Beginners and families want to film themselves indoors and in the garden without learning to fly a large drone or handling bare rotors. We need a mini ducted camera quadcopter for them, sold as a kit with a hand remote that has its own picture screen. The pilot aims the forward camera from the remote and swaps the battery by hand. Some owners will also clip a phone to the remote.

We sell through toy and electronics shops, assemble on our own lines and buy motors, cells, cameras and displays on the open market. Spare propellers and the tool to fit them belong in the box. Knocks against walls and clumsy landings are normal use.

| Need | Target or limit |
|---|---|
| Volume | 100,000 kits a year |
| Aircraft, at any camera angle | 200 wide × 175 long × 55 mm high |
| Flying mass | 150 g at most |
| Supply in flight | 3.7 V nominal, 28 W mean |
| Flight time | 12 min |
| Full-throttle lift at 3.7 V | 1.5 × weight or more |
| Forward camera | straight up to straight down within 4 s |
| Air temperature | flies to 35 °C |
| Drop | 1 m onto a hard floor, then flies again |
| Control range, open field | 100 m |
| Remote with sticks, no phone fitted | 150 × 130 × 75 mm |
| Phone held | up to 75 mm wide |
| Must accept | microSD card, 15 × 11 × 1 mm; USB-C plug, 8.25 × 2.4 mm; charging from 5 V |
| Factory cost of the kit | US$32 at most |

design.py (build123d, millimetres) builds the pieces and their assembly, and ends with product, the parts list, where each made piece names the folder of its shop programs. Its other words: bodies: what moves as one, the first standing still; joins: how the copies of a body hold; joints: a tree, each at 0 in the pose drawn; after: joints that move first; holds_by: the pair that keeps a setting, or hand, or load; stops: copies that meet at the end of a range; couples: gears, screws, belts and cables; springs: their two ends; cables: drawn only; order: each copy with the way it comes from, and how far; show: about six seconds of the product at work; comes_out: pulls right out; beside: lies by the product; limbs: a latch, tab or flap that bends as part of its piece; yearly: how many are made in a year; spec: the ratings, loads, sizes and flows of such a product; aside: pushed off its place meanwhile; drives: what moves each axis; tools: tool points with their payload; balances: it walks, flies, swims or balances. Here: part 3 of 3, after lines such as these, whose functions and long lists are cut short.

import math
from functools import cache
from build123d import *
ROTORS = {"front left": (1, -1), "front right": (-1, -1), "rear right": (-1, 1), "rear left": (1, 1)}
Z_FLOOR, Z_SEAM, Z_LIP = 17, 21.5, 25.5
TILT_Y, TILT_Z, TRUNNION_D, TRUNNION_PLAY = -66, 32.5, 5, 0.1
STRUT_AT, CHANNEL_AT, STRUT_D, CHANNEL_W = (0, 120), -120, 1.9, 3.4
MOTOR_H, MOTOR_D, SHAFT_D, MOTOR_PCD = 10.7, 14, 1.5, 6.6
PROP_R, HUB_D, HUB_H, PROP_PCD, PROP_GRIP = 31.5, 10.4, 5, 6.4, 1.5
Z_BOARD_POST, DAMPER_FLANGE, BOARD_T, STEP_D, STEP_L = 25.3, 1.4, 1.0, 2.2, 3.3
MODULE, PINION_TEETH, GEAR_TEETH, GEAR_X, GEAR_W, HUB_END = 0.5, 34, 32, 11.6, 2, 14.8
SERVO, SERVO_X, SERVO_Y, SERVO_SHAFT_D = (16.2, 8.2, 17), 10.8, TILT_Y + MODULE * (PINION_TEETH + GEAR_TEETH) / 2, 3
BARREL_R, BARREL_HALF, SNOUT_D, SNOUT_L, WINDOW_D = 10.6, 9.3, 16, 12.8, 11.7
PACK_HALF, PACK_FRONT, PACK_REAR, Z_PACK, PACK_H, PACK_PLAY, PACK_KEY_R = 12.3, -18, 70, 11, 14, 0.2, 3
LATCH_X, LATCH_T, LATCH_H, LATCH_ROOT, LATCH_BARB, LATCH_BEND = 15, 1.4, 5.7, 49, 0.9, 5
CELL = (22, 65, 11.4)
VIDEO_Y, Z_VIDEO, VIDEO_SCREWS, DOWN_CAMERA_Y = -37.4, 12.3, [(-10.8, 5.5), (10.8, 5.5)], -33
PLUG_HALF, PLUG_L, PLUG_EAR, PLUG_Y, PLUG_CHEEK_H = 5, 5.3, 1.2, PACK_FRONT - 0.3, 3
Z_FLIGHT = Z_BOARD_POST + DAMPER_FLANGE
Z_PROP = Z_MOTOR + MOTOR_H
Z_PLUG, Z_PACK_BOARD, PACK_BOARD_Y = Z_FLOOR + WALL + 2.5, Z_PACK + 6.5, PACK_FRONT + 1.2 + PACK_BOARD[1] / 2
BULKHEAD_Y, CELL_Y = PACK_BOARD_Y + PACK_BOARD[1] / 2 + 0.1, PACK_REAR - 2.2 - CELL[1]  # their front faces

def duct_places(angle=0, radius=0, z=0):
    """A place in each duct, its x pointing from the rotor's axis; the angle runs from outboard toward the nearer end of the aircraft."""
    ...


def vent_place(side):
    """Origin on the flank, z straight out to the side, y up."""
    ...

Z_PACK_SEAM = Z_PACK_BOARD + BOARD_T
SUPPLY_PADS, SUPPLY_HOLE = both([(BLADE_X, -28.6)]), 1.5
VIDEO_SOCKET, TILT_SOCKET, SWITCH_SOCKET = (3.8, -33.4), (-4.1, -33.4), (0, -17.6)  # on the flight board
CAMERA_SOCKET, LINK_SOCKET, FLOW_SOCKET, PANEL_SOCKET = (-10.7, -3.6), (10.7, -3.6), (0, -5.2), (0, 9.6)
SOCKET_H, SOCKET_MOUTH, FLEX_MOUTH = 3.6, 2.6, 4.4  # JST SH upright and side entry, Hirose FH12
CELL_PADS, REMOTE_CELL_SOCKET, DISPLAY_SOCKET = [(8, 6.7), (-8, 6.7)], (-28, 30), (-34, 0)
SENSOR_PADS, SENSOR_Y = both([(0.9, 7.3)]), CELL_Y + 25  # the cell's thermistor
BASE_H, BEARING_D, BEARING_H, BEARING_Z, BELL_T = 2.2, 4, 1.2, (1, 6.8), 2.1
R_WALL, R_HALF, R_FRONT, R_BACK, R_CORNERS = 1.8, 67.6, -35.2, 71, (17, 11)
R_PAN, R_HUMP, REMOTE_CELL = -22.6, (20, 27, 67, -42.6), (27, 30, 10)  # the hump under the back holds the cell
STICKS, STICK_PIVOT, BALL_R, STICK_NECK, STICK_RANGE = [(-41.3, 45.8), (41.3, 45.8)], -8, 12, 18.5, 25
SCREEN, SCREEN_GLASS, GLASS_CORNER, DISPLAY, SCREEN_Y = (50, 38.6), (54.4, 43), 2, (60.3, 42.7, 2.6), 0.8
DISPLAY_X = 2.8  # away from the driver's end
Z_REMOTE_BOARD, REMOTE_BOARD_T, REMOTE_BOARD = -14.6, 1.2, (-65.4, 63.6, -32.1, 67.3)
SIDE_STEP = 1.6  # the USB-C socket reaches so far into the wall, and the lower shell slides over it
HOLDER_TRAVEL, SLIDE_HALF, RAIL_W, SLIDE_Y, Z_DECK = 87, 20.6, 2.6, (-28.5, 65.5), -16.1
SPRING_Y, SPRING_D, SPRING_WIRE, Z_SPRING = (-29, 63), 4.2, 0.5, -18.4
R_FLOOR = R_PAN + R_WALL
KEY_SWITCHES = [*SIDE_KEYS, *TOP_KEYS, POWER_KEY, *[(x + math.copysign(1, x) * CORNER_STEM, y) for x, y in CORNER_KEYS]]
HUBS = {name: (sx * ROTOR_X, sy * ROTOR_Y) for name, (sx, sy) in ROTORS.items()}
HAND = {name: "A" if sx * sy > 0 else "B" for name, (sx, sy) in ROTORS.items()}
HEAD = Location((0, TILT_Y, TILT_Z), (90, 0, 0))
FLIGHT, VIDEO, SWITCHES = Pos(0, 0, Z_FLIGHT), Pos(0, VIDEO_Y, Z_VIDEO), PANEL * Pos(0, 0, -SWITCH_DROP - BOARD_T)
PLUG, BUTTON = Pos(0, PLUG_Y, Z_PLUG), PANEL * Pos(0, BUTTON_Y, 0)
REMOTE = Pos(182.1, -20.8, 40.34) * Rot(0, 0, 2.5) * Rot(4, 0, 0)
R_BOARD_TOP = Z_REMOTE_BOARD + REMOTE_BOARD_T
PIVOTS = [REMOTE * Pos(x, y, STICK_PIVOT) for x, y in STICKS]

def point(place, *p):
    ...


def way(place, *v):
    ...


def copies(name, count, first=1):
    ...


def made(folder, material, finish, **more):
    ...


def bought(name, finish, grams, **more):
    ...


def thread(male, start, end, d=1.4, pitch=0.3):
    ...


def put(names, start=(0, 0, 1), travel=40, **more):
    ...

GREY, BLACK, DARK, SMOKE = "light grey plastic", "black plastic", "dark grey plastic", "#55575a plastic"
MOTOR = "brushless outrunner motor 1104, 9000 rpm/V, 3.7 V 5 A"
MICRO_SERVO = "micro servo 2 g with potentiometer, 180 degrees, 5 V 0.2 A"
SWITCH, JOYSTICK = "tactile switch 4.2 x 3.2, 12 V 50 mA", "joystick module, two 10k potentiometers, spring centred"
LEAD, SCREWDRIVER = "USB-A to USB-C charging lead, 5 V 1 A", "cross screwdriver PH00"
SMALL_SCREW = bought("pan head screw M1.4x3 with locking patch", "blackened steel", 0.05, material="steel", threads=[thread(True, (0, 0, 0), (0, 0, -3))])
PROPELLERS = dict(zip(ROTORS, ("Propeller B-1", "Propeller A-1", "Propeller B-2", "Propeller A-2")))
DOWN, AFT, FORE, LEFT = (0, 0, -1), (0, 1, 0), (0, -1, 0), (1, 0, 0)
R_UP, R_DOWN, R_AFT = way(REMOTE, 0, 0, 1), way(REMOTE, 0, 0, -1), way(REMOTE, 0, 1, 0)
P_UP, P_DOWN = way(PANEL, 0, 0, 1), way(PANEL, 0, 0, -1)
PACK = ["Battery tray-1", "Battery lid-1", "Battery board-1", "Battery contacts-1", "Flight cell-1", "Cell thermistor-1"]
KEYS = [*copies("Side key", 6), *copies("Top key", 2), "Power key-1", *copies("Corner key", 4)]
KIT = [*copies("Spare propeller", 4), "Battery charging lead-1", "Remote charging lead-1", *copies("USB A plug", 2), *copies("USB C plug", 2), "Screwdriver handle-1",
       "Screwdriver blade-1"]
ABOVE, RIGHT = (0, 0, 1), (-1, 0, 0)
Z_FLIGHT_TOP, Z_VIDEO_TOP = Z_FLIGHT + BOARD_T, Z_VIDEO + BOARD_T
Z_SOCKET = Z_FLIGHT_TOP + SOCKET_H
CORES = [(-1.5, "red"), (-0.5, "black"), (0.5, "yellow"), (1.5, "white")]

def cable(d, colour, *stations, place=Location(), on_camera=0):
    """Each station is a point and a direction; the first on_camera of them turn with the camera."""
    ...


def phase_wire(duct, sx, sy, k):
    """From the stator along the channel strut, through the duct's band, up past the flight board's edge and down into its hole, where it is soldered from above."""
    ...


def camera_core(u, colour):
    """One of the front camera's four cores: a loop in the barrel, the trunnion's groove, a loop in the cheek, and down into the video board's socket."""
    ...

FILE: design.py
CABLES = [
    *[phase_wire(duct, sx, sy, k) for duct, (sx, sy) in zip(duct_places(CHANNEL_AT), ROTORS.values()) for k in range(3)],
    *[cable(1.6, colour, ((x, PLUG_Y - PLUG_L, Z_PLUG), FORE), ((x, y, Z_PLUG + 5), ABOVE), ((x, y, Z_FLIGHT), ABOVE))
      for (x, y), colour in zip(SUPPLY_PADS, ("red", "black"))],
    # the cell's tabs and its thermistor's leads pass over the bulkhead
    *[cable(0.2, "grey", ((x, CELL_Y, Z_PACK_SEAM + 0.8), FORE), ((x, PACK_BOARD_Y + y - 1, Z_PACK_SEAM + 0.1), FORE)) for x, y in CELL_PADS],
    *[cable(0.4, "black", ((x, SENSOR_Y - 2.5, Z_PACK + CELL[2] + 1.3), FORE), ((x, CELL_Y, Z_PACK + CELL[2] + 1.3), FORE), ((x, PACK_BOARD_Y + y, Z_PACK_SEAM), DOWN))
      for x, y in SENSOR_PADS],
    # the front camera's lead and the downward camera's flat cable
    *[camera_core(u, colour) for u, colour in CORES],
    cable(0.3, "orange", ((0, DOWN_CAMERA_Y - 4, Z_VIDEO - 1), FORE), ((0, VIDEO_Y + FLOW_SOCKET[1] + FLEX_MOUTH, Z_VIDEO - 1), FORE)),
    # video board, switch board and tilt servo to the flight board; the switch lead's loop lets the shell be lifted
    *[cable(0.6, colour, ((LINK_SOCKET[0], VIDEO_Y + LINK_SOCKET[1] + u, Z_VIDEO_TOP + SOCKET_H), ABOVE), ((LINK_SOCKET[0], VIDEO_Y + LINK_SOCKET[1] + u, Z_SEAM), ABOVE),
            ((8.8 + u, -38.8, Z_SOCKET), (-0.2, 0, 1)), ((6.6 + u, -36.1, Z_SOCKET + 4), (-0.6, 1, 0)),
            ((VIDEO_SOCKET[0] + u, VIDEO_SOCKET[1], Z_SOCKET), DOWN)) for u, colour in CORES],
    *[cable(0.6, colour, (point(SWITCHES, u, PANEL_SOCKET[1] + SOCKET_MOUTH, -1.4), AFT), ((u, 0, Z_SOCKET + 9.4), AFT), ((u, 3.6, Z_SOCKET + 5.8), DOWN),
            ((u, 0, Z_SOCKET + 2.2), FORE),
            ((u, SWITCH_SOCKET[1] + 3, Z_SOCKET + 3), FORE), ((u, SWITCH_SOCKET[1], Z_SOCKET), DOWN)) for u, colour in CORES],
    *[cable(0.6, colour, ((SERVO_X - SERVO[2], SERVO_Y + u, TILT_Z - 1), RIGHT), ((-10.4 + 0.7 * u, SERVO_Y + 4.5, TILT_Z), (0, 1, 0.2)),
            ((-8 + u, -38, Z_SOCKET + 4.4), (0.6, 1, 0)),
            ((TILT_SOCKET[0] + u, TILT_SOCKET[1], Z_SOCKET), DOWN)) for u, colour in ((-1, "black"), (0, "red"), (1, "yellow"))],
    # the remote's cell and display, long enough to be plugged in with the shells apart
    *[cable(0.8, colour, ((-12, 57 + u, R_HUMP[3] + R_WALL + REMOTE_CELL[2]), ABOVE), ((-4, 57 + u, R_FLOOR - 5), LEFT), ((8 + u, 48, R_FLOOR - 4), FORE),
            ((-2, 39 - u, R_FLOOR - 3), RIGHT),
            ((-18, 39 - u, R_FLOOR - 2.6), RIGHT), ((-25 + 0.7 * u, 38 - 0.7 * u, R_FLOOR + 1), (-0.5, -0.5, 1)),
            ((REMOTE_CELL_SOCKET[0] + u, REMOTE_CELL_SOCKET[1] + SOCKET_MOUTH, Z_REMOTE_BOARD - 1.5), FORE), place=REMOTE)
            for u, colour in ((-1, "red"), (0, "white"), (1, "black"))],
    cable(0.3, "orange", ((DISPLAY_X + 20, DISPLAY_SOCKET[1], -2.5 - DISPLAY[2]), RIGHT), ((DISPLAY_SOCKET[0] + FLEX_MOUTH, DISPLAY_SOCKET[1], R_BOARD_TOP + 1), RIGHT), place=REMOTE),
]

product = {
    "name": "Mini ducted camera quadcopter with screen remote",
    "yearly": 100000,
    "pieces": {
        "Frame": made("frame", "ABS", GREY),
        "Upper shell": made("upper_shell", "ABS", GREY),
        "Belly cover": made("belly_cover", "ABS", GREY),
        # the guards are of a tough plastic that doesn't swell, so that their barbs keep their hold on the lips in damp air
        "Guard": made("guard", "PC", BLACK),
        "Left vent": made("vent_left", "ABS", BLACK),
        "Right vent": made("vent_right", "ABS", BLACK),
        "Top panel": made("top_panel", "ABS", GREY),
        "Lamp window": made("lamp_window", "PC", "white plastic"),
        "Power button": made("power_button", "ABS", DARK),
        "Foot": made("foot", "TPE", GREY),
        "Damper": made("damper", "silicone", "blue plastic"),
        "Propeller A": made("propeller_a", "PA6", SMOKE),
        "Propeller B": made("propeller_b", "PA6", SMOKE),
        # the four spares lie here in one hand; the other hand's mould serves for the packed kit's two of each
        "Spare propeller": made("propeller_a", "PA6", SMOKE),
        "Camera front": made("camera_front", "ABS", BLACK),
        "Camera back": made("camera_back", "ABS", BLACK),
        "Lens bezel": made("lens_bezel", "ABS", "grey plastic"),
        "Lens window": made("lens_window", "PC", "clear"),
        "Tilt gear": made("tilt_gear", "acetal (POM)", "white plastic"),
        "Tilt pinion": made("tilt_pinion", "PA6", "white plastic"),
        "Motor clamp": made("motor_clamp", "ABS", BLACK),
        "Tilt pad": made("tilt_pad", "foam", "black rubber"),
        "Battery tray": made("battery_tray", "ABS", GREY),
        "Battery lid": made("battery_lid", "ABS", GREY),
        "Barometer pad": made("barometer_pad", "foam", "black rubber"),
        "Flight board": made("flight_board", "FR4", "green plastic"),
        "Video board": made("video_board", "FR4", "green plastic"),
        "Switch board": made("switch_board", "FR4", "green plastic"),
        "Battery board": made("battery_board", "FR4", "green plastic"),
        "Motor base": bought(MOTOR, "aluminium", 0.8, material="aluminium",
                             threads=[thread(False, (*polar(MOTOR_PCD / 2, a), 0), (*polar(MOTOR_PCD / 2, a), BASE_H)) for a in (60, 180, 300)]),
        "Motor stator": bought(MOTOR, "copper", 1.9),
        "Motor bearing": bought(MOTOR, "steel", 0.1),
        "Motor bell": bought(MOTOR, "black paint", 0.8, material="aluminium",
                             threads=[thread(False, (0, s * PROP_PCD / 2, MOTOR_H), (0, s * PROP_PCD / 2, MOTOR_H - BELL_T)) for s in (1, -1)]),
        "Motor magnet ring": bought(MOTOR, "steel", 1.3),
        "Tilt servo": bought(MICRO_SERVO, BLACK, 1.9),
        "Tilt servo shaft": bought(MICRO_SERVO, "white plastic", 0.1),
        "Front camera": bought("USB camera module VGA 8 x 8, MJPEG, 3.3 V 0.3 W, with a four-core lead and five-pole JST SH plug", BLACK, 0.8),
        "Downward camera": bought("optical flow camera module VGA 8 x 8, 2.8 V 0.1 W", BLACK, 0.4),
        "Barometer": bought("barometer BMP280, 3.3 V", "steel", 0.02),
        "Antenna": bought("wire antenna 2.4 GHz, 31 mm", "grey plastic", 0.05, material="copper"),
        "Power switch": bought(SWITCH, "steel", 0.06),
        "Power switch plunger": bought(SWITCH, BLACK, 0.01),
        "Battery plug": bought("battery blade plug with mounting ears, 2 poles, 20 A", BLACK, 0.5),
        "Battery contacts": bought("battery blade socket, 2 poles, 20 A", BLACK, 0.5),
        "Flight cell": bought("lithium polymer pouch cell 112265, 3.7 V 1800 mAh 15C", "aluminium", 30),
        "Cell thermistor": bought("film thermistor NTC 100k with leads", "orange plastic", 0.05),
        "Motor screw": SMALL_SCREW,
        "Propeller screw": SMALL_SCREW,
        **{name: {"bought": "TAPPING 1.7x5"} for name in ("Switch board screw", "Clamp screw", "Video board screw", "Belly screw", "Camera screw")},
        **{name: {"bought": "TAPPING 1.7x6"} for name in ("Shell screw", "Stick screw", "Remote board screw")},
        "Flight board screw": bought("thread-forming shoulder screw 1.7, shoulder 2.2 x 3.3", "steel", 0.25, material="steel",
            threads=[thread(True, (0, 0, -STEP_L), (0, 0, -STEP_L - 4.5), 1.7, -0.6)]),
        "Remote lower shell": made("remote_bottom", "ABS", DARK),
        "Remote upper shell": made("remote_top", "ABS", DARK),
        "Screen window": made("screen_window", "PC", "clear"),
        "Side key": made("side_key", "ABS", DARK),
        "Top key": made("top_key", "ABS", DARK),
        "Power key": made("power_key", "ABS", DARK),
        "Corner key": made("corner_key", "ABS", DARK),
        "Shoulder key": made("shoulder_key", "ABS", DARK),
        "Stick cover": made("stick_cover", "acetal (POM)", BLACK),
        "Stick tip": made("stick_tip", "ABS", BLACK),
        "Phone holder": made("phone_holder", "ABS", DARK),
        "Grip pad": made("grip_pad", "rubber", "black rubber"),
        "Holder spring": made("holder_spring", "spring steel", "steel"),
        "Remote board": made("remote_board", "FR4", "green plastic"),
        "Display": bought("colour TFT display 2.4 inch 320 x 240, 3.3 V 0.3 W", "#b9cbdc plastic", 11),
        "Remote cell": bought("lithium polymer pouch cell 102730 with protection and thermistor, 3.7 V 800 mAh", "aluminium", 16),
        "Key switch": bought("tactile key 4.2 x 3.2, 12 V 50 mA", "steel", 0.07),
        "Shoulder switch": bought("right-angle tactile key 6 x 6, 12 V 50 mA", BLACK, 0.3),
        "Joystick base": bought(JOYSTICK, "steel", 3),
        "Joystick yoke": bought(JOYSTICK, "steel", 0.3),
        "Joystick lever": bought(JOYSTICK, "steel", 0.6),
        "Remote screw": {"bought": "TAPPING 2.2x9.5"},
        "Battery charging lead": bought(LEAD, "white plastic", 6),
        "Remote charging lead": bought(LEAD, "white plastic", 6),
        "USB A plug": bought(LEAD, "steel", 1.5),
        "USB C plug": bought(LEAD, "steel", 0.4),
        "Screwdriver handle": bought(SCREWDRIVER, BLACK, 2),
        "Screwdriver blade": bought(SCREWDRIVER, "steel", 1.2),
    },
    "bodies": {
        "frame": ["Frame-1"],
        **{f"{name} rotor": [f"Motor bell-{k}", f"Motor magnet ring-{k}", PROPELLERS[name], *copies("Propeller screw", 2, 2 * k - 1)] for k, name in enumerate(ROTORS, 1)},
        "camera": ["Camera front-1", "Camera back-1", "Front camera-1", "Lens bezel-1", "Lens window-1", "Tilt gear-1", *copies("Camera screw", 2)],
        "pinion": ["Tilt pinion-1", "Tilt servo shaft-1"],
        "button": ["Power button-1", "Power switch plunger-1"],
        "battery": PACK,
        **{f"{side} stick": [f"Joystick lever-{k}", f"Stick cover-{k}", f"Stick tip-{k}", f"Stick screw-{k}"] for k, side in enumerate(("left", "right"), 1)},
        **{f"{side} yoke": [f"Joystick yoke-{k}"] for k, side in enumerate(("left", "right"), 1)},
        "holder": ["Phone holder-1", *copies("Grip pad", 2)],
    },
    "joins": [
        *[[guard, "Upper shell-1", "snap"] for guard in copies("Guard", 2)],
        *[[name, "Upper shell-1", "glue"] for name in ("Left vent-1", "Right vent-1", "Top panel-1", "Tilt pad-1")],
        ["Lamp window-1", "Top panel-1", "glue"], ["Power switch-1", "Switch board-1", "solder"],
        *[[foot, "Frame-1", "press"] for foot in copies("Foot", 4)],
        *[[name, "Camera front-1", "glue"] for name in ("Front camera-1", "Lens bezel-1", "Lens window-1")],
        ["Tilt gear-1", "Camera front-1", "press"], ["Tilt pinion-1", "Tilt servo shaft-1", "press"],
        ["Lens window-2", "Belly cover-1", "glue"], ["Downward camera-1", "Video board-1", "glue"],
        ["Antenna-1", "Flight board-1", "solder"], ["Barometer-1", "Flight board-1", "solder"], ["Barometer pad-1", "Flight board-1", "glue"],
        ["Battery plug-1", "Frame-1", "glue"],
        ["Battery lid-1", "Battery tray-1", "weld"], ["Flight cell-1", "Battery tray-1", "glue"], ["Battery contacts-1", "Battery board-1", "solder"],
        ["Cell thermistor-1", "Flight cell-1", "glue"],
        *[[pad, seat, "glue"] for pad, seat in zip(copies("Grip pad", 4), 2 * ["Phone holder-1"] + 2 * ["Remote upper shell-1"])],
        ["Screen window-1", "Remote upper shell-1", "glue"], ["Display-1", "Remote upper shell-1", "glue"], ["Remote cell-1", "Remote lower shell-1", "glue"],
        *[[name, "Remote board-1", "solder"] for name in ("Antenna-2", *copies("Key switch", len(KEY_SWITCHES)), *copies("Shoulder switch", 2), *copies("Joystick base", 2))],
    ],

    "joints": [
        *[{"name": f"{name} rotor", "type": "hinge", "on": "frame", "moves": f"{name} rotor", "at": [*HUBS[name], Z_PROP], "axis": [0, 0, 1]} for name in ROTORS],
        # the servo's potentiometer sets and holds the angle, through gears of 34:32 with 0.7 degrees of backlash
        {"name": "camera tilt", "type": "hinge", "on": "frame", "moves": "camera", "at": [0, TILT_Y, TILT_Z], "axis": [1, 0, 0], "range": [-90, 90]},
        {"name": "tilt pinion", "type": "hinge", "on": "frame", "moves": "pinion", "at": [0, SERVO_Y, TILT_Z], "axis": [1, 0, 0]},
        {"name": "power button", "type": "slide", "on": "frame", "moves": "button", "at": point(BUTTON, 0, 0, 0), "axis": P_DOWN, "range": [0, 0.25],
         "holds_by": ["Power switch plunger-1", "Power switch-1"]},
        {"name": "battery", "type": "slide", "on": "frame", "moves": "battery", "at": [0, PACK_REAR, Z_PACK_SEAM], "axis": [0, 1, 0], "range": [0, PACK_REAR - PACK_FRONT + 6],
         "comes_out": True,
         "after": {"left latch": LATCH_BEND, "right latch": LATCH_BEND}, "holds_by": ["Battery lid-1", "Frame-1"]},
        *[{"name": name, "type": "hinge", "on": on, "moves": moves, "at": point(place, 0, 0, 0), "axis": way(REMOTE, *axis), "range": [-STICK_RANGE, STICK_RANGE],
           "holds_by": pair}
          for k, (side, sideways, ahead, place) in enumerate(zip(("left", "right"), ("yaw stick", "roll stick"), ("throttle stick", "pitch stick"), PIVOTS), 1)
          for name, on, moves, axis, pair in ((sideways, "frame", f"{side} yoke", AFT, [f"Joystick yoke-{k}", f"Joystick base-{k}"]),
                                              (ahead, f"{side} yoke", f"{side} stick", (-1, 0, 0), [f"Joystick lever-{k}", f"Joystick yoke-{k}"]))],
        {"name": "phone holder", "type": "slide", "on": "frame", "moves": "holder", "at": point(REMOTE, 0, R_BACK, Z_SPRING), "axis": R_AFT, "range": [0, HOLDER_TRAVEL]},
    ],
    "limbs": [{"name": f"{side} latch", "of": "Battery lid-1", "at": [s * (LATCH_X - LATCH_T / 2), LATCH_ROOT + 0.5, Z_PACK_SEAM + LATCH_H / 2], "axis": [0, 0, s],
               "box": [[min(s * (PACK_HALF + 0.6), s * (LATCH_X + 2)), LATCH_ROOT + 0.5, Z_PACK],
                       [max(s * (PACK_HALF + 0.6), s * (LATCH_X + 2)), PACK_REAR + 1, Z_PACK + PACK_H]], "range": [0, LATCH_BEND]} for side, s in (("left", 1), ("right", -1))],
    "couples": [{"follows": "tilt pinion", "drive": "camera tilt", "ratio": -GEAR_TEETH / PINION_TEETH, "between": ["Tilt pinion-1", "Tilt gear-1"]}],
    "stops": [{"joint": "phone holder", "at": end, "between": ["Phone holder-1", shell]}
              for end, shell in ((0, "Remote upper shell-1"), (HOLDER_TRAVEL, "Remote lower shell-1"))],
    "springs": [{"copy": "Holder spring-1", "from": ["frame", point(REMOTE, 0, SPRING_Y[0], Z_SPRING)], "to": ["holder", point(REMOTE, 0, SPRING_Y[1], Z_SPRING)]}],
    "drives": [
        # hover takes 2.3 mN m at 15,000 rpm; 3.7 V through 0.36 ohm gives 20,000 rpm at 4.2 A, the controllers' limit, and the rotors lift 1.7 times the weight
        *[{"joint": f"{name} rotor", "by": [f"Motor stator-{k}", f"Motor magnet ring-{k}"], "rated": 0.003, "peak": 0.005, "speed": 120000, "brake": False}
          for k, name in enumerate(ROTORS, 1)],
        # the controller moves the servo's set point at this speed
        {"joint": "camera tilt", "by": ["Tilt servo-1", "Tilt servo shaft-1"], "rated": 0.005, "peak": 0.015, "speed": 60, "brake": False},
    ],
    "tools": [{"on": "Camera front-1", "at": point(HEAD, 0, 0, SNOUT_L), "payload_kg": 0}],
    "balances": True,
    "beside": ["Remote lower shell-1", *KIT],
    # Aircraft: VBAT 3.7 V, 6.5 A in hover and 18 A peak, from a cell good for 27 A through its protection switches (trip: 36 A, 24 A hot and at worst),
    #   the blade plug and two 22 AWG leads, which stand up through the flight board and are soldered from above.
    #   +3V3 0.06 A from the flight board's regulator, which the button switches on and the controller holds on: controller, radio and sensors, which all work down to 2 V.
    #   +5V 0.6 A from its boost converter, switched with that rail and steady down to a cell of 2.5 V: tilt servo and, by the four-core link lead, the video board,
    #   whose step-down converter makes +3V3, 0.35 A on average and 0.55 A peak; +2V8 0.03 A from it.
    #   Each rotor motor: 4.5 A peak from its own three half bridges, by three 28 AWG wires in its channel strut; no brake, no encoder.
    #   Tilt servo: 0.2 A from +5V, and its set point from the controller, by a three-core lead.
    #   Front camera: the Wi-Fi module's USB port, by four cores through the right trunnion, in a five-pole plug that the link lead's socket refuses.
    #   Downward camera: the module's parallel port, by a flat cable. Both run at once.
    #   Button and lamps: four-core lead; after a long press the controller lets go of the regulator, and all motors stop for want of a signal.
    # Remote: VBAT 3.7 V 0.5 A from its cell by a three-core lead with the thermistor; +3V3, switched on by the power key, for module, radio, sticks, keys and, by a flat cable, the display.
    #   The module reads the cell's voltage and warns by screen and buzzer.
    # Both cells charge from 5 V USB-C: the remote shows it on its screen, the pack by a lamp. The pack charges out of the aircraft, with 1 A from a switching charger
    #   that watches the thermistor on the cell.
    "cables": CABLES,
    "order": [
        put("Frame-1"),
        *[put([f"Motor base-{k}", f"Motor stator-{k}", *copies("Motor bearing", 2, 2 * k - 1), f"Motor bell-{k}", f"Motor magnet ring-{k}"]) for k in range(1, 5)],
        put(copies("Motor screw", 12), DOWN, 15), put(copies("Foot", 4), DOWN, 15), put("Battery plug-1"),
        {"group": "flight board", "steps": [put("Flight board-1"), put(["Barometer-1", "Antenna-1"]), put("Barometer pad-1"), put(copies("Damper", 4), travel=10)]},
        put("@flight board"), put(copies("Flight board screw", 4)),
        # the link lead goes up through its window in the floor
        {"group": "belly", "steps": [put("Belly cover-1"), put("Lens window-2"), {"group": "video board", "steps": [put("Video board-1"), put("Downward camera-1", DOWN, 10)]},
            put("@video board"), put(copies("Video board screw", 2))]},
        put("@belly", DOWN, 25), put(copies("Belly screw", 2), DOWN, 25),
        put(["Tilt servo-1", "Tilt servo shaft-1"]), put("Motor clamp-1"), put(copies("Clamp screw", 2)),
        {"group": "camera head", "steps": [put("Camera front-1"), put("Front camera-1", AFT, 20), put("Camera back-1", AFT, 20), put(copies("Camera screw", 2), AFT, 20),
            put("Lens bezel-1", FORE, 10), put("Lens window-1", FORE, 10), put("Tilt gear-1", LEFT, 10)]},
        # the camera's lead is plugged in from above, through the other window; the pinion is pressed on with the servo centred
        put("@camera head"), put("Tilt pinion-1", LEFT, 10),
        {"group": "panel", "steps": [put("Top panel-1"), put(["Lamp window-1", "Power button-1"], P_DOWN, 15),
                                     {"group": "switch board", "steps": [put("Switch board-1"), put(["Power switch-1", "Power switch plunger-1"], P_UP, 10)]},
                                     put("@switch board", P_DOWN, 15), put(copies("Switch board screw", 2), P_DOWN, 15)]},
        {"group": "shell", "steps": [put("Upper shell-1"), put("@panel", P_DOWN), put("Left vent-1", way(vent_place(1), 0, 0, 1), 15),
            put("Right vent-1", way(vent_place(-1), 0, 0, 1), 15), put("Tilt pad-1", FORE, 30)]},
        put("@shell"), put(copies("Shell screw", 6), DOWN, 25),
        put(PROPELLERS.values()), put(copies("Propeller screw", 8)), put(copies("Guard", 2)),
        {"group": "battery", "steps": [put("Battery tray-1"), put("Flight cell-1"), {"group": "battery board", "steps": [put("Battery board-1"), put("Battery contacts-1")]},
            put("@battery board"), put("Cell thermistor-1"), put("Battery lid-1")]},
        put("@battery", AFT, 95),
        {"group": "remote board", "steps": [put("Remote board-1"), put(["Antenna-2", *copies("Key switch", len(KEY_SWITCHES)), *copies("Shoulder switch", 2)], R_UP, 15),
                                            *[put([f"Joystick base-{k}", f"Joystick yoke-{k}", f"Joystick lever-{k}"], R_UP, 20) for k in (1, 2)],
                                            put(copies("Stick cover", 2), R_UP, 30)]},
        {"group": "remote top", "steps": [put("Remote upper shell-1"), put("Screen window-1", R_UP, 15), put("Display-1", R_DOWN, 30), put(KEYS[:-2], R_DOWN, 30),
            put(KEYS[-2:], R_DOWN, 30),
                                          {"put": copies("Shoulder key", 2), "path": [way(REMOTE, 0, -4, 0), way(REMOTE, 0, 0, -30)]}, put("@remote board", R_DOWN, 50),
                                          put(copies("Remote board screw", 2), R_DOWN, 20), put(copies("Grip pad", 2, 3), R_AFT, 10)]},
        {"group": "holder", "steps": [put("Phone holder-1"), put(copies("Grip pad", 2), way(REMOTE, 0, -1, 0), 10)]},
        {"group": "remote", "steps": [put("Remote lower shell-1"), put("Remote cell-1", R_UP), put("Holder spring-1", R_UP), put("@holder", R_UP),
                                      {"put": ["@remote top"], "path": [way(REMOTE, SIDE_STEP, 0, 0), way(REMOTE, 0, 0, 50)],
                                       "aside": {name: way(REMOTE, 0, 6, 0) for name in ("Phone holder-1", *copies("Grip pad", 2))}},
                                      put(copies("Remote screw", 4), R_DOWN), put(copies("Stick tip", 2), R_UP, 20), put(copies("Stick screw", 2), R_UP, 20)]},
        put("@remote", travel=60), put(copies("Spare propeller", 4)),
        *[put([lead, f"USB A plug-{k}", f"USB C plug-{k}"]) for k, lead in enumerate(("Battery charging lead-1", "Remote charging lead-1"), 1)],
        put(["Screwdriver handle-1", "Screwdriver blade-1"]),
    ],
    "show": [
        {"move": {"power button": 0.25}, "seconds": 0.3}, {"move": {"power button": 0}, "seconds": 0.2}, {"light": True, "seconds": 0.3},
        *[{"move": {**{f"{name} rotor": turns * (360 if HAND[name] == "A" else -360) for name in ROTORS}, "camera tilt": tilt, "throttle stick": climb, "roll stick": bank},
           "seconds": seconds, "steady": True}
          for turns, tilt, climb, bank, seconds in ((3, 0, 22, 0, 1.2), (9, 90, 0, 22, 1.5), (18, -60, 0, -22, 2.4), (21, 0, 0, 0, 1))],
    ],
    "spec": {"grams": 294, "volts": 3.7, "watts": 28, "run_hours": 0.2},
}
